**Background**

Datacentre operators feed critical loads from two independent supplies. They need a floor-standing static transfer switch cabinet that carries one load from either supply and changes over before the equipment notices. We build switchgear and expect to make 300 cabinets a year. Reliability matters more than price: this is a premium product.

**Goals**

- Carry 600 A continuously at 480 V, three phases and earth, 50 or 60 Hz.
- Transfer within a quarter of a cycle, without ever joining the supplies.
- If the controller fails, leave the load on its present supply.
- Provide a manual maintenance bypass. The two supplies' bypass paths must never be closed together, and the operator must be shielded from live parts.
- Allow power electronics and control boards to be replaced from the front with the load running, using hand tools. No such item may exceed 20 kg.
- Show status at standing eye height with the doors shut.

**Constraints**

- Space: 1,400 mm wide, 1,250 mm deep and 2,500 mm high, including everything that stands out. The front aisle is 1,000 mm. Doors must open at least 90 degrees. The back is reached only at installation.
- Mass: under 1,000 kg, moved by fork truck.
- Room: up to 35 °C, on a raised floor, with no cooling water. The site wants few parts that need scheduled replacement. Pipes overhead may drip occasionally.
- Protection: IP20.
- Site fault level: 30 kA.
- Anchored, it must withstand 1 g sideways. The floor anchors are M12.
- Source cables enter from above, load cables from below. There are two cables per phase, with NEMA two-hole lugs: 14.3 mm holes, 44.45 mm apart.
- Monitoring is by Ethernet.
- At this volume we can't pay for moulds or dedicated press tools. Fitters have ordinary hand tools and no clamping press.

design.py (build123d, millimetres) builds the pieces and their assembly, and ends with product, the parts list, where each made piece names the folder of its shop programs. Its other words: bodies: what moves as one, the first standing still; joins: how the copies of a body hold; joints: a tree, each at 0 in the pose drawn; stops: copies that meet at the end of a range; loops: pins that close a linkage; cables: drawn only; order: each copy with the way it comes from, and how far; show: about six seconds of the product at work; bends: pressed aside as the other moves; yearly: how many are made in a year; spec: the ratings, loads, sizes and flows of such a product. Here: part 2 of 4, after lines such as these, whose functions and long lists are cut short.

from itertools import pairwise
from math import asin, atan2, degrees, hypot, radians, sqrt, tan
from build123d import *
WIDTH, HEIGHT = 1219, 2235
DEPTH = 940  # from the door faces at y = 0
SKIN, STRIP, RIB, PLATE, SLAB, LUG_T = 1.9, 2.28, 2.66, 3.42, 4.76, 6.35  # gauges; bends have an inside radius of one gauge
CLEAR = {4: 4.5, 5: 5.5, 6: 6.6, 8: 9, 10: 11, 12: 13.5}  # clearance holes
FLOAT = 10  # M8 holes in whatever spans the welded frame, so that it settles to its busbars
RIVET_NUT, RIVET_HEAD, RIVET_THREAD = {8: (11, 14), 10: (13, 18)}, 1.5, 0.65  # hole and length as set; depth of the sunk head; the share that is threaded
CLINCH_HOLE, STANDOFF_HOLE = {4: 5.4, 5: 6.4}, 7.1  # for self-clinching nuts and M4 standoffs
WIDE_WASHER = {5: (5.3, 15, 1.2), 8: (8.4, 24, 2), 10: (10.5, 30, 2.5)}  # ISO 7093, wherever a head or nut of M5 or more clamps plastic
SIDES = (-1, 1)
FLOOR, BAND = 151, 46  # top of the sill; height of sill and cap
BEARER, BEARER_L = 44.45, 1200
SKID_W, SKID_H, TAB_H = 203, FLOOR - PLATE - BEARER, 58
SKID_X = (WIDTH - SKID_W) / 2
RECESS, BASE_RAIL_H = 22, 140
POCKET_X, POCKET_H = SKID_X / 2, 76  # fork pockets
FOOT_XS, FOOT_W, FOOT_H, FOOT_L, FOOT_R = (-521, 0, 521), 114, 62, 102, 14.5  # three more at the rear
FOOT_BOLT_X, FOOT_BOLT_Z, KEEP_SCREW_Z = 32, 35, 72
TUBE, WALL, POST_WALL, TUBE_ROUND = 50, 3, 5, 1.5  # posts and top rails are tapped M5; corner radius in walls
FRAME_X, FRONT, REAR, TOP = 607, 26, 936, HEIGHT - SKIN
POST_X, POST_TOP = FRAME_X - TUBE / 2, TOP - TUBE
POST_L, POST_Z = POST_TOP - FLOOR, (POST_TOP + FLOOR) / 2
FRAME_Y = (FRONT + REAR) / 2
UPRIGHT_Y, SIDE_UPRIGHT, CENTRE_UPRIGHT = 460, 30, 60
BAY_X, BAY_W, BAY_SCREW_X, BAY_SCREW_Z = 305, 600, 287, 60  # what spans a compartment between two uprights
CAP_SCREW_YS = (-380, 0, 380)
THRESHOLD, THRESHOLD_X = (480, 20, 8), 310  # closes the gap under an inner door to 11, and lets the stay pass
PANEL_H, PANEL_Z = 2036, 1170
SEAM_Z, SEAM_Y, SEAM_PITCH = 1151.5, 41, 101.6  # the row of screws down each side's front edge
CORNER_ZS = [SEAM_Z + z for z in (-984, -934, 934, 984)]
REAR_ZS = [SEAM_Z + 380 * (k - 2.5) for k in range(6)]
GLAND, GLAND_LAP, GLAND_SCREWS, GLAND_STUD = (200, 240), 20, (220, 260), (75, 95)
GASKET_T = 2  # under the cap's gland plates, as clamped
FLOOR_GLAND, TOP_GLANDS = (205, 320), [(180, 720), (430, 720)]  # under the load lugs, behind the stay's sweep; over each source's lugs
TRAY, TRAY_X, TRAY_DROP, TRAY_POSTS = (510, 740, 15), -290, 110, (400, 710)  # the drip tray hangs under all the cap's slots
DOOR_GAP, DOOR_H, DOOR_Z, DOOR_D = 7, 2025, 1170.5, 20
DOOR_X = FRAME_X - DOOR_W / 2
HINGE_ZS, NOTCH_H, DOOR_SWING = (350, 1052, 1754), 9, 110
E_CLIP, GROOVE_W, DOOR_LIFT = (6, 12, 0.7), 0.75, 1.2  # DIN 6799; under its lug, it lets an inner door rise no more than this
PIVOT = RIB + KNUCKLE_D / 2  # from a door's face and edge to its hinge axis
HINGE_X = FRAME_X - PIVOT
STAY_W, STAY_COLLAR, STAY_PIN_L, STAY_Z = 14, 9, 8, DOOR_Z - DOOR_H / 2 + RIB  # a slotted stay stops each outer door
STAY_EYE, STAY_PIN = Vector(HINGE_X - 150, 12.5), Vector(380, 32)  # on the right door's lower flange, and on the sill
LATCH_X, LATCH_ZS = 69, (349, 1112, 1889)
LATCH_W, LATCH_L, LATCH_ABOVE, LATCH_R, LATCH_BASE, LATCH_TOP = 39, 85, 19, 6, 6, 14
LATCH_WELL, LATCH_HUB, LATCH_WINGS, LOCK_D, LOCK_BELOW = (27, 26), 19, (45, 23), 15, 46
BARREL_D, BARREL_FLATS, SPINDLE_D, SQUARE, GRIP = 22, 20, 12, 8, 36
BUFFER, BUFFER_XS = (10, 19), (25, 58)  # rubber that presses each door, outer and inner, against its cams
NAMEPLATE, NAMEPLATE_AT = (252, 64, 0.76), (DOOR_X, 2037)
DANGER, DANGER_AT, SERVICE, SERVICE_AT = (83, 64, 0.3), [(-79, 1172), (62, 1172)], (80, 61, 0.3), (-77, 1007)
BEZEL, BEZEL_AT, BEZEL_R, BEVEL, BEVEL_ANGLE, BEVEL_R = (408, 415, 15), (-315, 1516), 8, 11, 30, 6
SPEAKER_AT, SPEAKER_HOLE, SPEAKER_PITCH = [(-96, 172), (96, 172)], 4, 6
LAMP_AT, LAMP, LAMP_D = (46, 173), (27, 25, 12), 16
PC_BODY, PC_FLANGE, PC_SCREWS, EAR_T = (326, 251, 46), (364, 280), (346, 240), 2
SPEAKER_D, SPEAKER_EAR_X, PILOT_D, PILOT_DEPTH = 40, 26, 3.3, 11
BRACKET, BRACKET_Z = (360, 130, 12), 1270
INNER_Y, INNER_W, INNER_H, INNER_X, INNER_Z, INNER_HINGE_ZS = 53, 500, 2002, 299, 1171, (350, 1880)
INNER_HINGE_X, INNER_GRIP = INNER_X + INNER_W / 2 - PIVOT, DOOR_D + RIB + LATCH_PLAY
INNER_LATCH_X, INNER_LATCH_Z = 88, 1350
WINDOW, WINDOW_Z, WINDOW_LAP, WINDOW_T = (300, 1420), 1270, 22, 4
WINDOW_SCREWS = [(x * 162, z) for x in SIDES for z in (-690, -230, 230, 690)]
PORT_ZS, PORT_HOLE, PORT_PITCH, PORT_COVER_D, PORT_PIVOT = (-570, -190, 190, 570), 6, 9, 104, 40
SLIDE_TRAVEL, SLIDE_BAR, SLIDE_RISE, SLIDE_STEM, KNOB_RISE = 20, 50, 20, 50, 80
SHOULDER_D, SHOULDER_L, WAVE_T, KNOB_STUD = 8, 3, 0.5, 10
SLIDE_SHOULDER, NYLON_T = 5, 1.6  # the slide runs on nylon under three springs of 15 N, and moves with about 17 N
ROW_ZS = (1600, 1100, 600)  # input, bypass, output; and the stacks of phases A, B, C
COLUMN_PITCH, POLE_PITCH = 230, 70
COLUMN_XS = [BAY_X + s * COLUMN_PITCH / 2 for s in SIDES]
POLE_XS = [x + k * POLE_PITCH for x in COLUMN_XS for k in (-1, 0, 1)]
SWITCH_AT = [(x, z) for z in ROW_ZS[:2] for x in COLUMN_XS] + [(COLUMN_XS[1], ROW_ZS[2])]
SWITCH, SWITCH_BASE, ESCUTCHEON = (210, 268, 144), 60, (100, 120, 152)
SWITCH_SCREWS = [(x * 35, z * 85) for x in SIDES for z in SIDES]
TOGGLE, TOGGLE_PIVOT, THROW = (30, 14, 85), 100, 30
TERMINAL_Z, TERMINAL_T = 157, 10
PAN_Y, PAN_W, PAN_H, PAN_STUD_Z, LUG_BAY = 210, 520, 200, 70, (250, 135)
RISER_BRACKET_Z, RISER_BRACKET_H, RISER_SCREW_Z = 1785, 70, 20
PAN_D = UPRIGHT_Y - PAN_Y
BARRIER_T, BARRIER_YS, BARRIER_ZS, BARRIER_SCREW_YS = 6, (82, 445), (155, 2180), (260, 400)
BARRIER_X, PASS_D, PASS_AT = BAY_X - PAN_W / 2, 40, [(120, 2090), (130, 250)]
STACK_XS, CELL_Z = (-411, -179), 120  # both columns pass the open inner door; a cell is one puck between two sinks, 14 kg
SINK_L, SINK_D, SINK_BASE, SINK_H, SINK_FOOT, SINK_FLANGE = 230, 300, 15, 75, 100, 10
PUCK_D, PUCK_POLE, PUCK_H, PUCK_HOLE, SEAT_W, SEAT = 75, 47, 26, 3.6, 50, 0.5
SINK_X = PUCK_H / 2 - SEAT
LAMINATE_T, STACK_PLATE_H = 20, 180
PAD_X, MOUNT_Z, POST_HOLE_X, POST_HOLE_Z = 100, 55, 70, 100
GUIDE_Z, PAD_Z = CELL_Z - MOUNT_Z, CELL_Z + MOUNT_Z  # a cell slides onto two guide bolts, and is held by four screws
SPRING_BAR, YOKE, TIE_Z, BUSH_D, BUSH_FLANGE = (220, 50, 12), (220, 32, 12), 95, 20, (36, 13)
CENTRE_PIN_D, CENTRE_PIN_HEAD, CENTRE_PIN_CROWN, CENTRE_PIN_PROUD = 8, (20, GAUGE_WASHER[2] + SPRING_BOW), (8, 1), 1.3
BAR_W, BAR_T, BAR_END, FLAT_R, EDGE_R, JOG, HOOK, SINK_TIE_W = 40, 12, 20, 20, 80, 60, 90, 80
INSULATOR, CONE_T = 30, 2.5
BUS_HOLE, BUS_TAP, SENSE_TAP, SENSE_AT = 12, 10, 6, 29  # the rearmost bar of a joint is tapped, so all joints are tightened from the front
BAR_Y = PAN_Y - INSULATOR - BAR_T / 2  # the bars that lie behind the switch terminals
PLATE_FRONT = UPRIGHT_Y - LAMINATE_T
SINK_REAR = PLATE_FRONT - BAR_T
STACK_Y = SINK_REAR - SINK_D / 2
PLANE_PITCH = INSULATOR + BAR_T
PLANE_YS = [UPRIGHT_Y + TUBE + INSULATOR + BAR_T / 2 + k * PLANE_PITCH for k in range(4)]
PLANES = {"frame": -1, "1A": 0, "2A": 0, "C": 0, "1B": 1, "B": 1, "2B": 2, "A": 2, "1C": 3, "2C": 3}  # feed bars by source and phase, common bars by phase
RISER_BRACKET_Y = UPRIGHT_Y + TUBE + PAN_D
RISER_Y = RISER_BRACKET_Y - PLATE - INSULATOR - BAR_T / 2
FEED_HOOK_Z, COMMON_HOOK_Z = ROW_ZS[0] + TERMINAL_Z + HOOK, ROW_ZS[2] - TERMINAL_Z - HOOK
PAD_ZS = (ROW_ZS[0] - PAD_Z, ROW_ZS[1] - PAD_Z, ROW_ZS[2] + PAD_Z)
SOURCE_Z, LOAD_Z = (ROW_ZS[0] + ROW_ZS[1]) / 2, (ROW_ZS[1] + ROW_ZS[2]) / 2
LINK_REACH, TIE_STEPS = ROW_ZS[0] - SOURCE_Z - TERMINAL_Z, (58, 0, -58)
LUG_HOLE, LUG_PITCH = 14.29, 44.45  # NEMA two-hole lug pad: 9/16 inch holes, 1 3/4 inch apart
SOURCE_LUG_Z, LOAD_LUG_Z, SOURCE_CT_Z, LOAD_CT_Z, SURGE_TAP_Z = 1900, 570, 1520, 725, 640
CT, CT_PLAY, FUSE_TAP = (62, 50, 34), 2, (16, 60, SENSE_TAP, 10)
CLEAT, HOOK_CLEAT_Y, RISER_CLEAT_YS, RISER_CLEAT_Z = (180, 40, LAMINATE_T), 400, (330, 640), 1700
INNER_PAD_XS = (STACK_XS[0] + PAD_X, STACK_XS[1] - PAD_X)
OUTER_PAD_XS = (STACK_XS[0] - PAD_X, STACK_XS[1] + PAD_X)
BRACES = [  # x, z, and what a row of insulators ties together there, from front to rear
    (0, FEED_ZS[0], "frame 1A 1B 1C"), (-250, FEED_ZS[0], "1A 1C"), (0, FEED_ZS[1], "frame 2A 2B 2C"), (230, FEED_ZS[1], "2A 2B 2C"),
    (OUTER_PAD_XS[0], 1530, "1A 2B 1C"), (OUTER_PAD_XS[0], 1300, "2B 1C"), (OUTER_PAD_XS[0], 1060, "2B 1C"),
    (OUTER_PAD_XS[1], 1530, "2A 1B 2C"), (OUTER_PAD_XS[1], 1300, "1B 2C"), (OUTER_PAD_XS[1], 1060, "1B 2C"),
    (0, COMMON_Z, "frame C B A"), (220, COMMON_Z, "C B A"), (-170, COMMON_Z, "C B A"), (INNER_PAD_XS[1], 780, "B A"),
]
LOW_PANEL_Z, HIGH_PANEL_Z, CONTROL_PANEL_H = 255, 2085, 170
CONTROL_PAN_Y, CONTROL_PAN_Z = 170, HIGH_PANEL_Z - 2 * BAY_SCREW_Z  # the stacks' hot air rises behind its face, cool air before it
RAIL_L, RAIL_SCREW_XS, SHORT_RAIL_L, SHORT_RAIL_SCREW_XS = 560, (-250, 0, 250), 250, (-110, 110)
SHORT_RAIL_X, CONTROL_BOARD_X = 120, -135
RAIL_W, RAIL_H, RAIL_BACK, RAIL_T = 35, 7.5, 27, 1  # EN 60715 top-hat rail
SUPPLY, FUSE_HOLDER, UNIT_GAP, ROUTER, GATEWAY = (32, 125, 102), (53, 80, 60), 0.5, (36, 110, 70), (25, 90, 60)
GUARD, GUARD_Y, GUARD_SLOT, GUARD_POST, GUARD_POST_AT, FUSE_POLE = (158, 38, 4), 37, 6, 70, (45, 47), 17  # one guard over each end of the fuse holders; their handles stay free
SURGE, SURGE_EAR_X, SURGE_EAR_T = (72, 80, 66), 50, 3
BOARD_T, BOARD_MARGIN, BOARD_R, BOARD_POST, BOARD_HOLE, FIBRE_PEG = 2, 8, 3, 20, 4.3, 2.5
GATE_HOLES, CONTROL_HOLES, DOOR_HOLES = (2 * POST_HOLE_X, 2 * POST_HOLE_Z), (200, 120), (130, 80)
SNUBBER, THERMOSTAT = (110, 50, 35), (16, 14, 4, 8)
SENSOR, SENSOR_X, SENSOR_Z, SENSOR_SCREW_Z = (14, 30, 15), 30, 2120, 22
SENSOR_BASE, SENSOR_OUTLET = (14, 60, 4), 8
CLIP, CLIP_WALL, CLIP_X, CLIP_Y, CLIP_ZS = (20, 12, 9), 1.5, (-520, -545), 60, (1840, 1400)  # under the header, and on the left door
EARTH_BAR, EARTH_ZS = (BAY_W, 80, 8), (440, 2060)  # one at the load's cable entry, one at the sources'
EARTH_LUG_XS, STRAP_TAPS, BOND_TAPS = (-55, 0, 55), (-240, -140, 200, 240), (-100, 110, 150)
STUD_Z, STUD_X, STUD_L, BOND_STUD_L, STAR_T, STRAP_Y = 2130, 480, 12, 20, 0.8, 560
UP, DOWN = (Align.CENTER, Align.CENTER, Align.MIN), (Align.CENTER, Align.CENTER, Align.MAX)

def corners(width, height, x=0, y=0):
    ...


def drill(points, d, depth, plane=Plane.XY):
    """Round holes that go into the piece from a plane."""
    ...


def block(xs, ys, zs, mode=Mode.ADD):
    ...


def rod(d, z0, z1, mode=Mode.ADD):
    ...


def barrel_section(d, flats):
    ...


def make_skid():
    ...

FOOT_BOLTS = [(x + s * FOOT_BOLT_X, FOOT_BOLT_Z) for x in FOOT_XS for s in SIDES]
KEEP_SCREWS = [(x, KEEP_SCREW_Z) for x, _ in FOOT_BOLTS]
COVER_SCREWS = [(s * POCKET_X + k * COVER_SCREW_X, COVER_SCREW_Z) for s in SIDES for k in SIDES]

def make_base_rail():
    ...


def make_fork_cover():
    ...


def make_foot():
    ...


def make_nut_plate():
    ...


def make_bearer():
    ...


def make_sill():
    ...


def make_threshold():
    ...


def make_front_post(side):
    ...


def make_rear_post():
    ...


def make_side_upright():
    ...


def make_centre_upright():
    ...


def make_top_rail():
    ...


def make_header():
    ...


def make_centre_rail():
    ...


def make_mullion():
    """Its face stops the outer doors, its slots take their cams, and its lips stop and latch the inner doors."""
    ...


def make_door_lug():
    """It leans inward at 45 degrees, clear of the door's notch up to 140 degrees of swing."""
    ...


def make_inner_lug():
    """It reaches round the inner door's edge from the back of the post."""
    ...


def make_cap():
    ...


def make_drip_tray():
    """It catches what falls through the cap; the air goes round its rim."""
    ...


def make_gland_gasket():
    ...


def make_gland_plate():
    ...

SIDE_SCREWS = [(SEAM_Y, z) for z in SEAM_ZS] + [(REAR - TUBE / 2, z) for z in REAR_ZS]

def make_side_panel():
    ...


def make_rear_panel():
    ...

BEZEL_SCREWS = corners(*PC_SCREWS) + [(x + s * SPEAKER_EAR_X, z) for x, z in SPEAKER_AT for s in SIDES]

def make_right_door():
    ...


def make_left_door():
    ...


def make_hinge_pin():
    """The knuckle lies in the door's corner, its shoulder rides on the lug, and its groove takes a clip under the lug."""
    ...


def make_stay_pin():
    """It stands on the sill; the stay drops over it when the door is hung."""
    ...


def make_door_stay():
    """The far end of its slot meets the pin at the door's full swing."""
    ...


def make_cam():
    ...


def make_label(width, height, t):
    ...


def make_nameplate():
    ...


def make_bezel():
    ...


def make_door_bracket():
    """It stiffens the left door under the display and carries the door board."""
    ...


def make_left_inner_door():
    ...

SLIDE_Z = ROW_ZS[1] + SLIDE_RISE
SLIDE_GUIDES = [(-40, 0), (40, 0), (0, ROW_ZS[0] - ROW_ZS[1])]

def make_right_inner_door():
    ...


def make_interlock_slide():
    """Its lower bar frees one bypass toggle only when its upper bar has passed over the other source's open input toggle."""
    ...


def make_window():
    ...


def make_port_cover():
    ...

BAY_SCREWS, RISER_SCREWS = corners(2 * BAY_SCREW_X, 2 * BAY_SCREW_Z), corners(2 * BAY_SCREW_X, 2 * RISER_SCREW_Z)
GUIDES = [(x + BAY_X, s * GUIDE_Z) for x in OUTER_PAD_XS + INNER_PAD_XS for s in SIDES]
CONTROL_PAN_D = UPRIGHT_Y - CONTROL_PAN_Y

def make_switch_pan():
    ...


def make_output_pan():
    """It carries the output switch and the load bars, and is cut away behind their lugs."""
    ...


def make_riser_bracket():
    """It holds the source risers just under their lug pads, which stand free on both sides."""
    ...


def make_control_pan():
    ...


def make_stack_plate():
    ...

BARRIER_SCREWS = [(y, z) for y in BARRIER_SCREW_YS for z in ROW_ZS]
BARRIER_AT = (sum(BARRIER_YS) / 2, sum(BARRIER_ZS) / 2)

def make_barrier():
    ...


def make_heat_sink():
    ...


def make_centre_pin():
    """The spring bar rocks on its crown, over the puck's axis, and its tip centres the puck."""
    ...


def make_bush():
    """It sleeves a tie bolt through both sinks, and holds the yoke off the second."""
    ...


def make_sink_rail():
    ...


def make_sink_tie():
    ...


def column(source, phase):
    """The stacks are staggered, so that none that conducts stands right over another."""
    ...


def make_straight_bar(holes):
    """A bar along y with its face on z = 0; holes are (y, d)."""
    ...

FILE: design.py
LINK_HOLES = [(LINK_REACH, BUS_TAP), *[(y, BUS_HOLE) for y in TIE_STEPS], (-SENSE_AT, SENSE_TAP)]


def make_link():
    return make_straight_bar(LINK_HOLES + [(-LINK_REACH, BUS_TAP)])

def make_load_bar():
    lugs = [(LOAD_LUG_Z - LOAD_Z + s * LUG_PITCH / 2, LUG_HOLE) for s in SIDES]
    return make_straight_bar(LINK_HOLES + [(SURGE_TAP_Z - LOAD_Z, SENSE_TAP), (ROW_ZS[2] + PAN_STUD_Z - LOAD_Z, CLEAR[8])] + lugs)


def make_load_tie():
    return make_straight_bar([(s * COLUMN_PITCH / 2, BUS_TAP) for s in SIDES])


def make_cleat():
    """It ties three phases together where they run side by side."""
    with BuildPart() as cleat:
        Box(*CLEAT, align=DOWN)
        drill([(k * POLE_PITCH, 0) for k in (-1, 0, 1)], CLEAR[8], CLEAT[2])
    return cleat.part


def make_earth_bar():
    """Its lug pads stand side by side, across the bar."""
    t = EARTH_BAR[2]
    with BuildPart() as bar:
        Box(*EARTH_BAR, align=DOWN)
        drill([(s * BAY_SCREW_X, 0) for s in SIDES], FLOAT, t)
        drill([(x, s * LUG_PITCH / 2) for x in EARTH_LUG_XS for s in SIDES], LUG_HOLE, t)
        drill([(x, 0) for x in STRAP_TAPS], 6, t)
        drill([(x, 0) for x in BOND_TAPS], 8, t)
    return bar.part


def make_spacer():
    with BuildPart() as spacer:
        rod(INSULATOR, 0, -INSULATOR)
        rod(BUS_HOLE, 0, -INSULATOR, Mode.SUBTRACT)
    return spacer.part


# ---------------------------------------------------------------- bought units
def make_latch_housing():
    with BuildPart() as housing:
        with BuildSketch():
            with Locations((0, LATCH_ABOVE - LATCH_L / 2)):
                RectangleRounded(LATCH_W, LATCH_L, LATCH_R)
        extrude(amount=LATCH_BASE)
        chamfer(housing.faces().sort_by(Axis.Z)[-1].edges(), 1)
        with BuildSketch(Plane.XY.offset(1)):
            RectangleRounded(*LATCH_WELL, 2)
        extrude(amount=LATCH_BASE, mode=Mode.SUBTRACT)
        barrel(GRIP)
    return housing.part


def barrel(grip):
    extrude(barrel_section(BARREL_D, BARREL_FLATS), amount=0.2 - grip)
    rod(SPINDLE_D + 0.2, LATCH_BASE, -grip, Mode.SUBTRACT)


def spindle(grip, top):
    rod(SPINDLE_D, top, -grip)
    block(*[(-SQUARE / 2, SQUARE / 2)] * 2, (-grip, 0.2 - grip - SLAB))
    rod(5, -grip - SLAB, 10 - grip, Mode.SUBTRACT)


def make_latch_lever(keyed=False):
    neck = -LATCH_WELL[1] / 2
    with BuildPart() as lever:
        with BuildSketch(Plane.XY.offset(LATCH_BASE + 0.3)) as outline:
            with Locations((0, neck)):
                Rectangle(LATCH_W, LATCH_L - LATCH_ABOVE + neck, align=(Align.CENTER, Align.MAX))
                fillet(outline.vertices().group_by(Axis.Y)[0], LATCH_R)
                Rectangle(*LATCH_WINGS, align=(Align.CENTER, Align.MAX))
                Rectangle(LATCH_HUB, -neck + (0 if keyed else 7), align=(Align.CENTER, Align.MIN))
            Circle(LATCH_HUB / 2)
        extrude(amount=LATCH_TOP - LATCH_BASE - 0.3)
        rod(LATCH_HUB, 1, LATCH_TOP)
        spindle(GRIP, 1)
        with Locations((0, 0, LATCH_TOP + 17)):
            Sphere(18.5, mode=Mode.SUBTRACT)  # thumb dish
        if keyed:
            drill([(0, -LOCK_BELOW)], LOCK_D, 6, Plane.XY.offset(LATCH_TOP))
    return lever.part


def make_lock():
    with BuildPart() as lock:
        rod(LOCK_D, -6, 1)
        chamfer(lock.edges().sort_by(Axis.Z)[-1], 0.8)
        block((-0.8, 0.8), (-3.5, 3.5), (-3, 1), Mode.SUBTRACT)
    return lock.part


def make_inner_latch():
    with BuildPart() as housing:
        rod(28, 0, 4)
        barrel(INNER_GRIP)
    return housing.part


def make_inner_latch_insert():
    with BuildPart() as insert:
        rod(18, 4, 10)
        spindle(INNER_GRIP, 4)
        block((-1, 1), (-9, 9), (7, 10), Mode.SUBTRACT)
    return insert.part


def make_panel_pc():
    with BuildPart() as pc:
        Box(*PC_BODY, align=DOWN)
        with Locations((0, 0, -RIB)):
            Box(*PC_FLANGE, EAR_T, align=DOWN)
        drill(corners(*PC_SCREWS), CLEAR[4], RIB + EAR_T)
    return pc.part


def make_speaker():
    with BuildPart() as speaker:
        with BuildSketch():
            Circle(SPEAKER_D / 2)
            SlotCenterToCenter(2 * SPEAKER_EAR_X, 11)
        extrude(amount=-EAR_T)
        rod(SPEAKER_D - 4, 0, -18)
        drill([(s * SPEAKER_EAR_X, 0) for s in SIDES], CLEAR[4], EAR_T)
    return speaker.part


def make_lamp():
    with BuildPart() as lamp:
        Box(*LAMP, align=UP)
        chamfer(lamp.faces().sort_by(Axis.Z)[-1].edges(), 1)
        rod(LAMP_D, 0, -45)
    return lamp.part

def make_switch():
    """A moulded-case switch on its plug-in base, which carries the six terminals."""
    width, height, depth = SWITCH
    with BuildPart() as switch:
        Box(width, height, SWITCH_BASE, align=UP)
        Box(width - 4, height - 4, depth, align=UP)
        Box(*ESCUTCHEON, align=UP)
        terminal = PAN_Y - BAR_Y + BAR_T / 2
        with Locations((0, 0, terminal)), GridLocations(POLE_PITCH, 0, 3, 1):
            Box(BAR_W, 2 * (TERMINAL_Z + BAR_END), TERMINAL_T, align=UP)
        drill([(k * POLE_PITCH, s * TERMINAL_Z) for k in (-1, 0, 1) for s in SIDES], BUS_HOLE, depth, Plane.XY.offset(depth))
        drill(SWITCH_SCREWS, 6, 16, Plane.XY.offset(16))
        with Locations((0, 0, TOGGLE_PIVOT - 14)):
            Box(TOGGLE[0] + 0.4, 50, depth, align=UP, mode=Mode.SUBTRACT)
        with Locations((0, 0, TOGGLE_PIVOT)):
            Cylinder(4.1, TOGGLE[0] + 12.4, rotation=(0, 90, 0), mode=Mode.SUBTRACT)
    return switch.part


def make_toggle():
    with BuildPart() as toggle:
        Box(*TOGGLE, align=UP)
        fillet(toggle.edges().filter_by(Axis.X).group_by(Axis.Z)[-1], 4)
        Cylinder(12, TOGGLE[0], rotation=(0, 90, 0))
        Cylinder(4, TOGGLE[0] + 12, rotation=(0, 90, 0))
    return toggle.part


def make_puck():
    with BuildPart() as puck:
        Cylinder(PUCK_POLE / 2, PUCK_H)
        Cylinder(PUCK_D / 2 - 4, PUCK_H - 6)
        rod(PUCK_D, 8, 10)  # cathode flange
        for s in SIDES:
            rod(PUCK_HOLE, s * PUCK_H / 2, s * (PUCK_H / 2 - 2), Mode.SUBTRACT)
    return puck.part


def make_snubber():
    """Its two terminals are its feet, one on each sink."""
    with BuildPart() as snubber:
        Box(*SNUBBER, align=UP)
        Box(2 * POST_HOLE_X + 16, 16, EAR_T, align=UP)
        drill([(s * POST_HOLE_X, 0) for s in SIDES], CLEAR[4], EAR_T, Plane.XY.offset(EAR_T))
    return snubber.part


def make_standoff(across, height, d, stud, socket):
    with BuildPart() as standoff:
        with BuildSketch():
            RegularPolygon(across / 2, 6, major_radius=False)
        extrude(amount=height)
        rod(d, 0, -stud)
        rod(d, height, height - socket, Mode.SUBTRACT)
    return standoff.part


def make_tray_post():
    with BuildPart() as post:
        add(make_nut(5, 10, TRAY_DROP))
        rod(5, 12, TRAY_DROP - 12)
    return post.part


def make_stud_unit(d, height, stud_d, stud_l):
    """A round unit that screws straight into a bar or sink."""
    with BuildPart() as unit:
        rod(d, 0, height)
        rod(stud_d, 0, -stud_l)
    return unit.part


def make_surge_suppressor():
    """Its foot is its earth terminal."""
    with BuildPart() as unit:
        Box(*SURGE, align=UP)
        Box(2 * SURGE_EAR_X + 16, 16, SURGE_EAR_T, align=UP)
        drill([(s * SURGE_EAR_X, 0) for s in SIDES], CLEAR[6], SURGE_EAR_T, Plane.XY.offset(SURGE_EAR_T))
    return unit.part

def make_current_transformer():
    """It slides over the coated bar with play; then its clip presses the bar against one wall of the window."""
    with BuildPart() as transformer:
        Box(*CT)
        with Locations((0, CT_PLAY / 2)):
            Box(BAR_W + CT_PLAY, BAR_T + CT_PLAY, CT[2], mode=Mode.SUBTRACT)
        with Locations((0, (BAR_T + CT_PLAY) / 2)):
            Box(16, CT_PLAY, 16)
    return transformer.part


def make_din_rail(length, screws):
    with BuildPart() as rail:
        Box(length, RAIL_BACK, RAIL_H, align=UP)
        block((-length / 2, length / 2), (-RAIL_W / 2, RAIL_W / 2), (RAIL_H - RAIL_T, RAIL_H))
        with Locations((0, 0, RAIL_T)):
            Box(length, RAIL_BACK - 2 * RAIL_T, RAIL_H, align=UP, mode=Mode.SUBTRACT)
        drill([(x, 0) for x in screws], CLEAR[5], RAIL_T, Plane.XY.offset(RAIL_T))
    return rail.part


def make_rail_unit(width, height, depth):
    """A unit whose clip grips both lips of the rail."""
    with BuildPart() as unit:
        block((-width / 2, width / 2), (-height / 2, height / 2), (3, RAIL_H + depth))
        Box(width, RAIL_BACK + 2, RAIL_H, align=UP, mode=Mode.SUBTRACT)
        block((-width / 2, width / 2), (-RAIL_W / 2, RAIL_W / 2), (RAIL_H - RAIL_T, RAIL_H), Mode.SUBTRACT)
    return unit.part


def make_door_sensor():
    """Its moulded outlet sleeves the cable through the mullion."""
    with BuildPart() as sensor:
        Box(*SENSOR, align=UP)
        Box(*SENSOR_BASE, align=UP)
        rod(SENSOR_OUTLET - 1, 0, -SENSOR_OUTLET)
        drill([(0, s * SENSOR_SCREW_Z) for s in SIDES], CLEAR[4], SENSOR_BASE[2], Plane.XY.offset(SENSOR_BASE[2]))
    return sensor.part


def make_buffer():
    with BuildPart() as buffer:
        rod(BUFFER[0], 0, BUFFER[1])
        fillet(buffer.edges().sort_by(Axis.Z)[-1], 2)
    return buffer.part


def make_cable_clip():
    width, length, height = CLIP
    with BuildPart() as clip:
        Box(*CLIP, align=UP)
        with Locations((0, 0, CLIP_WALL)):
            Box(width - 2 * CLIP_WALL, length, height - 2 * CLIP_WALL, align=UP, mode=Mode.SUBTRACT)
    return clip.part


# ---------------------------------------------------------------- fasteners
def make_screw(d, length, head_d, head_h, crown=0):
    with BuildPart() as screw:
        rod(head_d, 0, head_h)
        if crown:
            fillet(screw.edges().sort_by(Axis.Z)[-1], crown)
        rod(d, 0, -length)
        with BuildSketch(Plane.XY.offset(head_h)):
            RegularPolygon(0.32 * d, 6, major_radius=False)
        extrude(amount=-head_h / 2, mode=Mode.SUBTRACT)
    return screw.part


def make_button_screw(d, length):
    head_d, head_h = {4: (7.6, 2.2), 5: (9.5, 2.75), 6: (10.5, 3.3), 8: (14, 4.4), 10: (17.5, 5.5)}[d]  # ISO 7380
    return make_screw(d, length, head_d, head_h, 0.8 * head_h)


def make_cap_screw(d, length):
    return make_screw(d, length, {8: 13, 10: 16, 12: 18}[d], d)  # ISO 4762


def make_bus_screw(length):
    """An M10 cap screw with its captive disc spring, pressed flat."""
    with BuildPart() as screw:
        with Locations((0, 0, CONE_T)):
            add(make_cap_screw(10, length))
        rod(23, 0, CONE_T)
    return screw.part


def make_bolt(d, length, across, head_h, flange=0):
    with BuildPart() as bolt:
        with BuildSketch():
            RegularPolygon(across / 2, 6, major_radius=False, rotation=30 if flange else 0)
        extrude(amount=head_h)
        if flange:
            rod(flange, 0, 2.5)
        rod(d, 0, -length)
    return bolt.part


def make_shoulder_screw(thread_l, shoulder=SHOULDER_L):
    with BuildPart() as screw:
        with Locations((0, 0, shoulder)):
            add(make_screw(SHOULDER_D, shoulder, 16, 4))
        rod(5, 0, -thread_l)
    return screw.part


def make_knob():
    with BuildPart() as knob:
        rod(12, 0, 10)
        rod(25, 10, 20)
        fillet(knob.edges().sort_by(Axis.Z)[-1], 3)
        rod(5, 0, KNOB_STUD, Mode.SUBTRACT)
    return knob.part


def make_nut(d, across, height):
    with BuildPart() as nut:
        with BuildSketch():
            RegularPolygon(across / 2, 6, major_radius=False)
            Circle(d / 2, mode=Mode.SUBTRACT)
        extrude(amount=height)
    return nut.part


def make_ring(bore, d, height, shank=0):
    with BuildPart() as ring:
        rod(d, 0, height)
        if shank:
            rod(shank, 0, -0.9)
        rod(bore, -1, height, Mode.SUBTRACT)
    return ring.part


def make_e_clip():
    groove, d, t = E_CLIP
    with BuildPart() as clip:
        add(make_ring(groove, d, t))
        block((0, d), (-0.44 * groove, 0.44 * groove), (0, t), Mode.SUBTRACT)
    return clip.part


def make_rivet_nut(d):
    """Its head lies flush in a countersink; the bulge behind the wall is left out"""
    hole, length = RIVET_NUT[d]
    with BuildPart() as nut:
        Cone(hole / 2, hole / 2 + RIVET_HEAD, RIVET_HEAD, align=DOWN)
        rod(hole, 0, -length)
        rod(d, 0, -length, Mode.SUBTRACT)
    return nut.part


def make_knob_stud():
    with BuildPart() as stud:
        rod(5, 0, KNOB_STUD)
    return stud.part


def make_earth_stud(d, length):
    with BuildPart() as stud:
        rod(2 * d, 0, 1)
        rod(d, 0, length)
    return stud.part


# ---------------------------------------------------------------- places
def front(x, y, z):
    """A piece's z looks to the front, and its y is up."""
    return Pos(x, y, z) * Rot(90, 0, 0)


def back(x, y, z):
    return Pos(x, y, z) * Rot(-90, 0, 0)


def beside(side, x, y, z):
    return Pos(x, y, z) * Rot(0, 90 * side, 0)


def edge_on(x, y, z):
    """A piece's z looks to the right, and its y is up."""
    return Plane((x, y, z), (0, 1, 0), (1, 0, 0)).location


TURNED, FLIPPED, LYING = Rot(0, 0, 180), Rot(0, 180, 0), Rot(0, 0, 90)
BASE_FACES = [Pos(), Pos(0, DEPTH) * TURNED]
LATCHES = [(s, s * LATCH_X, z) for s in SIDES for z in LATCH_ZS]
PLAIN, KEYED = [[latch for latch in LATCHES if (latch[2] == LATCH_ZS[1]) == keyed] for keyed in (False, True)]
CAMS = [(s, x, GRIP, z) for s, x, z in LATCHES] + [(s, s * INNER_LATCH_X, INNER_Y + INNER_GRIP, INNER_LATCH_Z) for s in SIDES]
DISPLAY = front(BEZEL_AT[0], 0, BEZEL_AT[1])
GLANDS = [Pos(*FLOOR_GLAND, FLOOR + SKIN)] + [Pos(*at, HEIGHT + GASKET_T + SKIN) for at in TOP_GLANDS]
TRAY_SEATS = [Pos(x, y, TOP - TRAY_DROP) for x, y in corners(*TRAY_POSTS, TRAY_X, DEPTH / 2)]
HINGE_PINS = [Pos(s * x, y + PIVOT, z + LUG_T / 2) for x, y, zs in ((HINGE_X, 0, HINGE_ZS), (INNER_HINGE_X, INNER_Y, INNER_HINGE_ZS)) for s in SIDES for z in zs]
BUFFERS = [front(s * BUFFER_XS[0], DOOR_D, z) for s, _, z in LATCHES] + [front(s * BUFFER_XS[1], INNER_Y + DOOR_D, INNER_LATCH_Z) for s in SIDES]
PANS, CONTROL_PAN = [front(BAY_X, PAN_Y, z) for z in ROW_ZS], front(-BAY_X, CONTROL_PAN_Y, CONTROL_PAN_Z)
RISER_BRACKET = back(BAY_X, RISER_BRACKET_Y, RISER_BRACKET_Z)
STACK_PLATES = [front(-BAY_X, PLATE_FRONT, z) for z in ROW_ZS]
CONTROL_PANELS = [front(x, UPRIGHT_Y - SLAB, z) for x, z in ((-BAY_X, LOW_PANEL_Z), (BAY_X, HIGH_PANEL_Z))]
SHORT_RAIL = CONTROL_PAN * Pos(SHORT_RAIL_X, 0)
RAIL_SEATS = [panel * Pos(x, 0) for panel in CONTROL_PANELS for x in RAIL_SCREW_XS] + [SHORT_RAIL * Pos(x, 0) for x in SHORT_RAIL_SCREW_XS]
FUSE_PITCH, SUPPLY_PITCH = FUSE_HOLDER[0] + UNIT_GAP, SUPPLY[0] + UNIT_GAP
FUSE_HOLDERS = [CONTROL_PANELS[0] * Pos(k * FUSE_PITCH, 0) for k in (-1, 0, 1)]  # they isolate the supplies beside them
GUARD_ENDS = [CONTROL_PANELS[0] * turn for turn in (Pos(), TURNED)]
GUARD_SEATS = [end * Pos(s * GUARD_POST_AT[0], GUARD_POST_AT[1]) for end in GUARD_ENDS for s in SIDES]
SUPPLIES = [CONTROL_PANELS[0] * Pos(s * (1.5 * FUSE_PITCH + (k + 0.5) * SUPPLY_PITCH), 0) for s in SIDES for k in range(6)]
TRANSDUCERS, TRANSFORMER_AT = [CONTROL_PANELS[1] * Pos(x, 0) for x in (-160, -110, -60)], CONTROL_PANELS[1] * Pos(80, 0)
ROUTER_AT, GATEWAY_AT, CONTACTS_AT = [SHORT_RAIL * Pos(x, 0) for x in (-95, -50, 30)]
STACKS = [Pos(STACK_XS[column(source, phase)], STACK_Y, z) for source in (0, 1) for phase, z in enumerate(ROW_ZS)]
CELLS = [stack * Pos(0, 0, s * CELL_Z) for stack in STACKS for s in SIDES]
LOWER_FACES, UPPER_FACES = [[cell * front(0, -SINK_D / 2, 0) for cell in CELLS[k::2]] for k in (0, 1)]
THERMOSTATS = [face * Pos(POST_HOLE_X, POST_HOLE_Z) for face in UPPER_FACES]
SINK_BACK = SINK_X + SINK_BASE
SPRING_X = SINK_BACK + CENTRE_PIN_HEAD[1] + SPRING_BAR[2]
RAIL_ROWS = [front(0, SINK_REAR, z) if pad < z else back(0, PLATE_FRONT, z) for z, pad in zip(ROW_ZS, PAD_ZS)]
GUIDE_SEATS = [plate * Pos(*at, -LAMINATE_T) * FLIPPED for plate in STACK_PLATES for at in GUIDES]
BRACKET_AT = back(BEZEL_AT[0], RIB + BRACKET[2], BRACKET_Z)
BOARD_SEATS = [(face, GATE_HOLES) for face in LOWER_FACES]  # nylon posts on the live sinks, then steel standoffs
BOARD_SEATS += [(CONTROL_PAN * Pos(CONTROL_BOARD_X, 0, -PLATE), CONTROL_HOLES), (BRACKET_AT * Pos(0, 0, -SKIN), DOOR_HOLES)]
BOARDS = [seat * Pos(0, 0, BOARD_POST) for seat, _ in BOARD_SEATS]
BOARD_POSTS = [seat * Pos(*at) for seat, holes in BOARD_SEATS for at in corners(*holes)]
SWITCHES = [front(x, PAN_Y, z) for x, z in SWITCH_AT]
CLOSED = (1, 1, -1, -1, 1)  # toggles up: inputs and output; down: bypasses
TIE_ENDS = [(x, LOAD_Z + TIE_STEPS[k % 3]) for k, x in enumerate(POLE_XS)]
BAR_FRONT, BAR_BACK, FOOT_FRONT = BAR_Y - BAR_T / 2, BAR_Y + BAR_T / 2, SINK_REAR - SINK_FLANGE
LINKS, LOAD_BARS = [(x, SOURCE_Z) for x in POLE_XS] + [(x, LOAD_Z) for x in POLE_XS[3:]], [(x, LOAD_Z) for x in POLE_XS[:3]]
FUSE_TAPS = [front(x, BAR_FRONT, z - SENSE_AT) for x, z in LINKS[:6] + LOAD_BARS]
# Bus screws by their grip: two layers at the switches, risers and sinks; three at the stacks' pads; through a spacer at the load ties
LINK_ENDS = [(x, z + s * LINK_REACH) for x, z in LINKS for s in SIDES] + [(x, z + LINK_REACH) for x, z in LOAD_BARS]
HOOK_ENDS = [(x, ROW_ZS[0] + TERMINAL_Z) for x in POLE_XS] + [(x, ROW_ZS[2] - TERMINAL_Z) for x in POLE_XS[3:]]
PADS = [(x, z) for x in (*OUTER_PAD_XS, INNER_PAD_XS[1]) for z in PAD_ZS]
SINK_SEATS = [(x, z + s * level) for x in OUTER_PAD_XS + INNER_PAD_XS for z in ROW_ZS for s in SIDES for level in (CELL_Z, PAD_Z)]
SHORT_JOINTS = [front(x, BAR_FRONT - TERMINAL_T, z) for x, z in LINK_ENDS + HOOK_ENDS] + [front(x, BAR_FRONT, z) for x, z in LINKS[:6]]
SHORT_JOINTS += [front(x, FOOT_FRONT, z) for x, z in SINK_SEATS if (x, z) not in PADS]
POLE_SUPPORTS = [front(x, PAN_Y, ROW_ZS[2] + PAN_STUD_Z) for x in POLE_XS[:3]] + [front(x, RISER_BRACKET_Y - PLATE, RISER_BRACKET_Z) for x in POLE_XS]
BRACE_POSTS = [(PLANES[b] - PLANES[a], PLANES[b], x, z) for x, z, bars in BRACES for a, b in pairwise(bars.split())]  # planes spanned, plane reached, x, z
BRACE_SEATS = {span: [back(x, PLANE_YS[plane] + BAR_T / 2 - span * PLANE_PITCH, z) for n, plane, x, z in BRACE_POSTS if n == span] for span in (1, 2, 3)}
BRACE_ENDS = [back(x, PLANE_YS[PLANES[bars.split()[-1]]] + BAR_T / 2, z) for x, z, bars in BRACES]
CLEAT_RISE = BAR_T / 2 + CLEAT[2]
CLEATS = [Pos(x, HOOK_CLEAT_Y, z - CLEAT_RISE) * FLIPPED for xs, z in ((COLUMN_XS, FEED_HOOK_Z), (COLUMN_XS[1:], COMMON_HOOK_Z)) for x in xs]
CLEATS += [Pos(x, y, SOURCE_Z + JOG - CLEAT_RISE) * FLIPPED for x in COLUMN_XS for y in RISER_CLEAT_YS] + [back(x, RISER_Y + CLEAT_RISE, RISER_CLEAT_Z) for x in COLUMN_XS]
CLEAT_SEATS = [cleat * Pos(k * POLE_PITCH, 0) for cleat in CLEATS for k in (-1, 0, 1)]
STAY_ANGLE = degrees(atan2((STAY_PIN - STAY_EYE).Y, (STAY_PIN - STAY_EYE).X))
STAYS = [Pos(s * STAY_EYE.X, STAY_EYE.Y, STAY_Z) * Rot(0, 0, 90 + s * (STAY_ANGLE - 90)) for s in SIDES]

SLIDE_SEATS, SLIDE_Y = [front(BAY_X + x, INNER_Y, SLIDE_Z + z) for x, z in SLIDE_GUIDES], INNER_Y - NYLON_T
PORTS = [front(-INNER_X, INNER_Y + RIB, WINDOW_Z + z + PORT_PIVOT) for z in PORT_ZS]
WINDOW_SEATS = [front(x - INNER_X, INNER_Y, WINDOW_Z + z) for x, z in WINDOW_SCREWS]
WINDOW_BACKS = [place * Pos(0, 0, -WINDOW_T) * FLIPPED for place in PORTS + [seat * Pos(0, 0, -RIB) for seat in WINDOW_SEATS]]
BARRIER_SEATS = [beside(-1, BARRIER_X - BARRIER_T, y, z) for y, z in BARRIER_SCREWS]
PLATE_SEATS = [plate * Pos(*at) for plate in STACK_PLATES for at in BAY_SCREWS]
SENSOR_SEATS = [front(x, DOOR_D, z) for x, z in corners(2 * SENSOR_X, 2 * SENSOR_SCREW_Z, 0, SENSOR_Z)]
GLAND_SEATS = [plate * Pos(*at) for plate in GLANDS for at in corners(*GLAND_SCREWS)]
CLIPS = [Pos(CLIP_X[0], CLIP_Y, POST_TOP) * FLIPPED] + [back(CLIP_X[1], RIB, z) for z in CLIP_ZS]
EARTH_BARS = [front(BAY_X, UPRIGHT_Y - 1 - EARTH_BAR[2], EARTH_ZS[0]), back(BAY_X, UPRIGHT_Y + TUBE + 1 + EARTH_BAR[2], EARTH_ZS[1])]
SURGE_AT = EARTH_BARS[0] * Pos(STRAP_TAPS[0] + SURGE_EAR_X, 0)
BOND_STUDS = [bar * Pos(s * BAY_SCREW_X, 0, -1 - EARTH_BAR[2]) for bar in EARTH_BARS for s in SIDES]  # on the uprights, then inside the gland plates
BOND_STUDS += [GLANDS[0] * Pos(*GLAND_STUD)] + [plate * FLIPPED * Pos(*GLAND_STUD, SKIN) for plate in GLANDS[1:]]
BOND_SEATS = [stud * Pos(0, 0, 1 + EARTH_BAR[2] * (k < 4)) for k, stud in enumerate(BOND_STUDS)]

PAN_SEATS = [place * Pos(*at, PLATE - depth) for place, depth, screws in (*[(place, PAN_D, BAY_SCREWS) for place in PANS], (CONTROL_PAN, CONTROL_PAN_D, BAY_SCREWS),
                                                                          (RISER_BRACKET, PAN_D, RISER_SCREWS)) for at in screws]
PAN_SEATS += [panel * Pos(*at) for panel in CONTROL_PANELS for at in BAY_SCREWS]
STUDS = [back(s * x, y, STUD_Z) for x, y in ((STUD_X, RIB), (STUD_X, INNER_Y + RIB), (POST_X, FRONT + TUBE)) for s in SIDES]  # doors, inner doors, posts
STUDS += [beside(-s, s * FRAME_X, STRAP_Y, STUD_Z) for s in SIDES] + [front(BAY_X + STRAP_TAPS[2], REAR, STUD_Z), Pos(BAY_X, STRAP_Y - 40, TOP) * FLIPPED]  # sides, rear, cap
# M8 rivet nuts: in the uprights from the front and from behind, in the base rails, and in the switch pans
FRONT_RIVETS = [front(x + i, UPRIGHT_Y, z + j) for x, zs in ((BAY_X, (*ROW_ZS, HIGH_PANEL_Z)), (-BAY_X, (*ROW_ZS, LOW_PANEL_Z, CONTROL_PAN_Z))) for z in zs for i, j in BAY_SCREWS]
REAR_RIVETS = [RISER_BRACKET * Pos(*at, -PAN_D) for at in RISER_SCREWS] + [back(x, UPRIGHT_Y + TUBE, z) for x, z, bars in BRACES if "frame" in bars]
COVER_RIVETS = [face * front(x, RECESS, z) for face in BASE_FACES for x, z in COVER_SCREWS]
PAN_RIVETS = POLE_SUPPORTS + [beside(-1, BARRIER_X, y, z) for y, z in BARRIER_SCREWS]
CORNER_RIVETS = [beside(s, s * FRAME_X, SEAM_Y, z) for s in SIDES for z in CORNER_ZS]

if __name__ == "__main__":
    def each(piece, places):
        return [place * piece for place in places]

    m4x8, m4x10, m5x8, m8x16 = [make_button_screw(*size) for size in ((4, 8), (4, 10), (5, 8), (8, 16))]
    latch_housing, rivet_nut, m8x35, m8_star = make_latch_housing(), make_rivet_nut(8), make_cap_screw(8, 35), make_ring(8.4, 15, STAR_T)
    insulators = {span: make_standoff(INSULATOR, span * PLANE_PITCH - BAR_T, 8, 20, 10) for span in BRACE_SEATS}
    assembly = Compound(children=[
        *each(make_skid(), [Pos(k * SKID_X, DEPTH / 2, SKID_H) for k in (-1, 0, 1)]),  # Skid
        *each(make_base_rail(), [face * front(0, RECESS, 0) for face in BASE_FACES]),  # Base rail
        *each(make_bearer(), [beside(1, 0, y, SKID_H + BEARER / 2) for y in (RECESS + PLATE + BEARER / 2, UPRIGHT_Y + TUBE / 2, DEPTH - RECESS - PLATE - BEARER / 2)]),  # Bearer
        Pos(0, DEPTH / 2, FLOOR) * make_sill(),  # Sill-1
        *each(make_threshold(), [Pos(s * THRESHOLD_X, INNER_Y + THRESHOLD[1] / 2, FLOOR) for s in SIDES]),  # Threshold
        Pos(-POST_X, FRONT + TUBE / 2, POST_Z) * make_front_post(-1),  # Left post-1
        Pos(POST_X, FRONT + TUBE / 2, POST_Z) * make_front_post(1),  # Right post-1
        *each(make_rear_post(), [Pos(s * POST_X, REAR - TUBE / 2, POST_Z) * Rot(0, 0, 90 * (s < 0)) for s in SIDES]),  # Rear post
        *each(make_side_upright(), [Pos(s * (FRAME_X - SIDE_UPRIGHT / 2), UPRIGHT_Y + TUBE / 2, POST_Z) for s in SIDES]),  # Side upright
        Pos(0, UPRIGHT_Y + TUBE / 2, POST_Z) * make_centre_upright(),  # Centre upright-1
        front(0, DOOR_D, POST_Z) * make_mullion(),  # Mullion-1
        *each(make_top_rail(), [front(s * POST_X, FRAME_Y, TOP - TUBE / 2) for s in SIDES]),  # Top rail
        *each(make_header(), [beside(1, 0, y, TOP - TUBE / 2) for y in (FRONT + TUBE / 2, REAR - TUBE / 2)]),  # Header
        front(0, FRAME_Y, TOP - TUBE / 2) * make_centre_rail(),  # Centre rail-1
        *each(make_door_lug(), [Pos(s * HINGE_X, PIVOT, z) * Rot(0, 180 * (s < 0), 0) for s in SIDES for z in HINGE_ZS]),  # Door lug
        *each(make_inner_lug(), [Pos(s * INNER_HINGE_X, INNER_Y + PIVOT, z) * Rot(0, 180 * (s < 0), 0) for s in SIDES for z in INNER_HINGE_ZS]),  # Inner lug
        *each(make_stay_pin(), [Pos(s * STAY_PIN.X, STAY_PIN.Y, FLOOR + STAY_COLLAR) * FLIPPED for s in SIDES]),  # Stay pin
        *each(rivet_nut, FRONT_RIVETS + REAR_RIVETS),  # Frame rivet nut
        *each(rivet_nut, COVER_RIVETS),  # Cover rivet nut
        *each(make_rivet_nut(10), CORNER_RIVETS),  # Corner rivet nut
        *each(make_nut_plate(), [face * front(x, RECESS + PLATE, (FOOT_BOLT_Z + KEEP_SCREW_Z) / 2) for face in BASE_FACES for x in FOOT_XS]),  # Nut plate
        *each(m8x16, [face * front(x, RECESS, z) for face in BASE_FACES for x, z in KEEP_SCREWS]),  # Nut plate screw
        *each(make_foot(), [face * Pos(x, RECESS, 0) for face in BASE_FACES for x in FOOT_XS]),  # Foot
        *each(make_bolt(12, 25, 18, 12, flange=27), [face * front(x, RECESS - LUG_T, z) for face in BASE_FACES for x, z in FOOT_BOLTS]),  # Foot bolt
        *each(make_fork_cover(), [face * front(s * POCKET_X, RECESS - SKIN, 0) for face in BASE_FACES for s in SIDES]),  # Fork cover
        *each(m8x16, [nut * Pos(0, 0, SKIN) for nut in COVER_RIVETS]),  # Cover screw
        *each(make_side_panel(), [edge_on(x, FRAME_Y, PANEL_Z) for x in (-FRAME_X, FRAME_X + SKIN)]),  # Side panel
        *each(m5x8, [beside(s, s * (FRAME_X + SKIN), y, z) for s in SIDES for y, z in SIDE_SCREWS]),  # Side screw
        *each(make_button_screw(10, 20), [nut * Pos(0, 0, SKIN) for nut in CORNER_RIVETS]),  # Corner screw
        front(0, REAR, PANEL_Z) * make_rear_panel(),  # Rear panel-1
        *each(m5x8, [back(s * POST_X, REAR + SKIN, z) for s in SIDES for z in REAR_ZS]),  # Rear screw
        Pos(0, DEPTH / 2, HEIGHT) * make_cap(),  # Cap-1
        *each(m5x8, [Pos(s * POST_X, FRAME_Y + y, HEIGHT) for s in SIDES for y in CAP_SCREW_YS]),  # Cap screw
        Pos(TRAY_X, DEPTH / 2, TOP - TRAY_DROP - SKIN) * FLIPPED * make_drip_tray(),  # Drip tray-1
        *each(make_tray_post(), TRAY_SEATS),  # Tray post
        *each(m5x8, [seat * end for end in (Pos(0, 0, TRAY_DROP + SKIN), Pos(0, 0, -SKIN) * FLIPPED) for seat in TRAY_SEATS]),  # Tray screw
        *each(make_gland_gasket(), [plate * Pos(0, 0, -SKIN) for plate in GLANDS[1:]]),  # Gland gasket
        *each(make_gland_plate(), GLANDS),  # Gland plate
        *each(m4x8, GLAND_SEATS),  # Gland screw
        *each(make_ring(4, 7.9, 2, CLINCH_HOLE[4]), [seat * Pos(0, 0, -t) * FLIPPED for seat, t in zip(GLAND_SEATS + SENSOR_SEATS, [SKIN + PLATE] * 4 + [2 * SKIN + GASKET_T] * 8 + [RIB] * 4)]),  # Small clinch nut

        front(-DOOR_X, 0, DOOR_Z) * make_left_door(),  # Left door-1
        front(DOOR_X, 0, DOOR_Z) * make_right_door(),  # Right door-1
        *each(make_hinge_pin(), HINGE_PINS),  # Hinge pin
        *each(make_e_clip(), [pin * Pos(0, 0, -LUG_T - DOOR_LIFT - GROOVE_W) * Rot(0, 0, 180 * (pin.position.X < 0)) for pin in HINGE_PINS[6:]]),  # Hinge clip
        *each(make_buffer(), BUFFERS),  # Door buffer
        *each(make_door_stay(), STAYS),  # Door stay
        *each(latch_housing, [front(x, 0, z) for _, x, z in PLAIN]),  # Latch housing
        *each(make_latch_lever(), [front(x, 0, z) for _, x, z in PLAIN]),  # Latch lever
        *each(latch_housing, [front(x, 0, z) for _, x, z in KEYED]),  # Keyed latch housing
        *each(make_latch_lever(keyed=True), [front(x, 0, z) for _, x, z in KEYED]),  # Keyed latch lever
        *each(make_lock(), [front(x, -LATCH_TOP, z - LOCK_BELOW) for _, x, z in KEYED]),  # Lock cylinder
        *each(make_inner_latch(), [front(s * INNER_LATCH_X, INNER_Y, INNER_LATCH_Z) for s in SIDES]),  # Inner latch
        *each(make_inner_latch_insert(), [front(s * INNER_LATCH_X, INNER_Y, INNER_LATCH_Z) for s in SIDES]),  # Inner latch insert
        *each(make_nut(BARREL_D, 27, 5), [back(x, RIB + INNER_Y * (y > GRIP), z) for _, x, y, z in CAMS]),  # Latch nut
        *each(make_cam(), [front(x, y, z) * Rot(0, 0, 180 * (s > 0)) for s, x, y, z in CAMS]),  # Cam
        *each(make_screw(5, 10, 9.5, 3.7, 2), [back(x, y + SLAB, z) for _, x, y, z in CAMS]),  # Cam screw
        front(NAMEPLATE_AT[0], -NAMEPLATE[2], NAMEPLATE_AT[1]) * make_nameplate(),  # Nameplate-1
        *each(make_label(*DANGER), [front(x, -DANGER[2], z) for x, z in DANGER_AT]),  # Danger label
        front(SERVICE_AT[0], -SERVICE[2], SERVICE_AT[1]) * make_label(*SERVICE),  # Service label-1
        DISPLAY * Pos(0, 0, BEZEL[2]) * make_bezel(),  # Bezel-1
        DISPLAY * make_panel_pc(),  # Touchscreen-1
        *each(make_speaker(), [DISPLAY * Pos(*at, -RIB) for at in SPEAKER_AT]),  # Speaker
        *each(make_screw(4.2, 13, 8, 3.5, 2), [DISPLAY * Pos(*at, -RIB - EAR_T) * FLIPPED for at in BEZEL_SCREWS]),  # Bezel screw
        DISPLAY * Pos(*LAMP_AT, BEZEL[2]) * make_lamp(),  # Output lamp-1
        DISPLAY * Pos(*LAMP_AT, -RIB) * FLIPPED * make_nut(LAMP_D, 19, 4),  # Lamp nut-1
        BRACKET_AT * make_door_bracket(),  # Door bracket-1
        *each(make_door_sensor(), [front(s * SENSOR_X, DOOR_D, SENSOR_Z) for s in SIDES]),  # Door sensor
        *each(m4x10, [seat * Pos(0, 0, SENSOR_BASE[2]) for seat in SENSOR_SEATS]),  # Sensor screw
        *each(make_cable_clip(), CLIPS),  # Cable clip
        *each(make_earth_stud(6, STUD_L), STUDS),  # Earth stud
        *each(make_ring(6.4, 11, STAR_T), [stud * Pos(0, 0, 1) for stud in STUDS]),  # Earth washer
        *each(make_nut(6, 10, 5.2), [stud * Pos(0, 0, 1 + STAR_T) for stud in STUDS]),  # Earth nut

        front(-INNER_X, INNER_Y, INNER_Z) * make_left_inner_door(),  # Left inner door-1
        front(INNER_X, INNER_Y, INNER_Z) * make_right_inner_door(),  # Right inner door-1

        front(-INNER_X, INNER_Y + RIB, WINDOW_Z) * make_window(),  # Window-1
        *each(make_button_screw(5, 16), WINDOW_SEATS),  # Window screw
        *each(make_port_cover(), [place * Pos(0, -PORT_PIVOT, STRIP) for place in PORTS]),  # Port cover
        *each(make_shoulder_screw(12), PORTS),  # Port screw
        *each(make_ring(*WIDE_WASHER[5]), WINDOW_BACKS),  # Window washer
        *each(make_nut(5, 8, 6.2), [seat * Pos(0, 0, WIDE_WASHER[5][2]) for seat in WINDOW_BACKS]),  # Window nut
        front(BAY_X, SLIDE_Y - STRIP, SLIDE_Z) * make_interlock_slide(),  # Interlock slide-1
        front(BAY_X, SLIDE_Y, SLIDE_Z + KNOB_RISE) * make_knob_stud(),  # Knob stud-1
        front(BAY_X, SLIDE_Y - STRIP, SLIDE_Z + KNOB_RISE) * make_knob(),  # Knob-1
        *each(make_ring(8.4, 16, NYLON_T), SLIDE_SEATS),  # Slide washer
        *each(make_ring(8.4, 16, SLIDE_SHOULDER - NYLON_T - STRIP), [seat * Pos(0, 0, NYLON_T + STRIP) for seat in SLIDE_SEATS]),  # Slide wave spring
        *each(make_shoulder_screw(6, SLIDE_SHOULDER), SLIDE_SEATS),  # Slide screw
        *each(make_ring(5, 8.7, 2, CLINCH_HOLE[5]), [place * Pos(0, 0, -RIB) * FLIPPED for place in SLIDE_SEATS + STAYS]),  # Clinch nut

        *each(make_ring(8.4, 16, WAVE_T), [place * Pos(0, 0, STRIP) for place in STAYS + PORTS]),  # Wave washer
        *each(make_shoulder_screw(6), STAYS),  # Shoulder screw

        *each(make_switch_pan(), PANS[:2]),  # Switch pan
        PANS[2] * make_output_pan(),  # Output pan-1
        CONTROL_PAN * make_control_pan(),  # Control pan-1
        RISER_BRACKET * make_riser_bracket(),  # Riser bracket-1
        *each(rivet_nut, PAN_RIVETS),  # Pan rivet nut
        *each(m8_star, PAN_SEATS),  # Pan washer
        *each(make_button_screw(8, 20), [seat * Pos(0, 0, STAR_T) for seat in PAN_SEATS]),  # Pan screw
        edge_on(BARRIER_X, *BARRIER_AT) * make_barrier(),  # Barrier-1
        *each(make_ring(*WIDE_WASHER[8]), BARRIER_SEATS + PLATE_SEATS + CLEAT_SEATS),  # Laminate washer
        *each(make_button_screw(8, 25), [seat * Pos(0, 0, WIDE_WASHER[8][2]) for seat in BARRIER_SEATS]),  # Barrier screw
        *each(make_switch(), SWITCHES),  # Switch
        *each(make_toggle(), [place * Pos(0, 0, TOGGLE_PIVOT) * Rot(-s * THROW / 2, 0, 0) for place, s in zip(SWITCHES, CLOSED)]),  # Toggle
        *each(make_button_screw(6, 16), [place * Pos(*at, -PLATE) * FLIPPED for place in SWITCHES for at in SWITCH_SCREWS]),  # Switch screw
        *each(make_stack_plate(), STACK_PLATES),  # Stack plate
        *each(m8x35, [seat * Pos(0, 0, WIDE_WASHER[8][2]) for seat in PLATE_SEATS]),  # Plate screw
        *each(make_sink_rail(), [row * Pos(x, 0) for row in RAIL_ROWS for x in OUTER_PAD_XS]),  # Sink rail
        *each(make_sink_tie(), [row * Pos(sum(INNER_PAD_XS) / 2, 0) for row in RAIL_ROWS]),  # Sink tie
        *each(make_ring(*WIDE_WASHER[10]), GUIDE_SEATS),  # Guide washer
        *each(make_bolt(10, 70, 16, 6.4), [seat * Pos(0, 0, WIDE_WASHER[10][2]) for seat in GUIDE_SEATS]),  # Guide bolt
        *each(make_heat_sink(), [cell * turn * Pos(SINK_X, 0) for cell in CELLS for turn in (FLIPPED, Pos())]),  # Heat sink
        *each(make_puck(), [cell * beside(SIDES[k % 2], 0, 0, 0) for k, cell in enumerate(CELLS)]),  # Thyristor
        *each(make_centre_pin(), [cell * beside(-1, -SINK_BACK, 0, 0) for cell in CELLS]),  # Centre pin
        *each(make_bush(), [cell * beside(1, SINK_BACK, 0, s * TIE_Z) for cell in CELLS for s in SIDES]),  # Bush
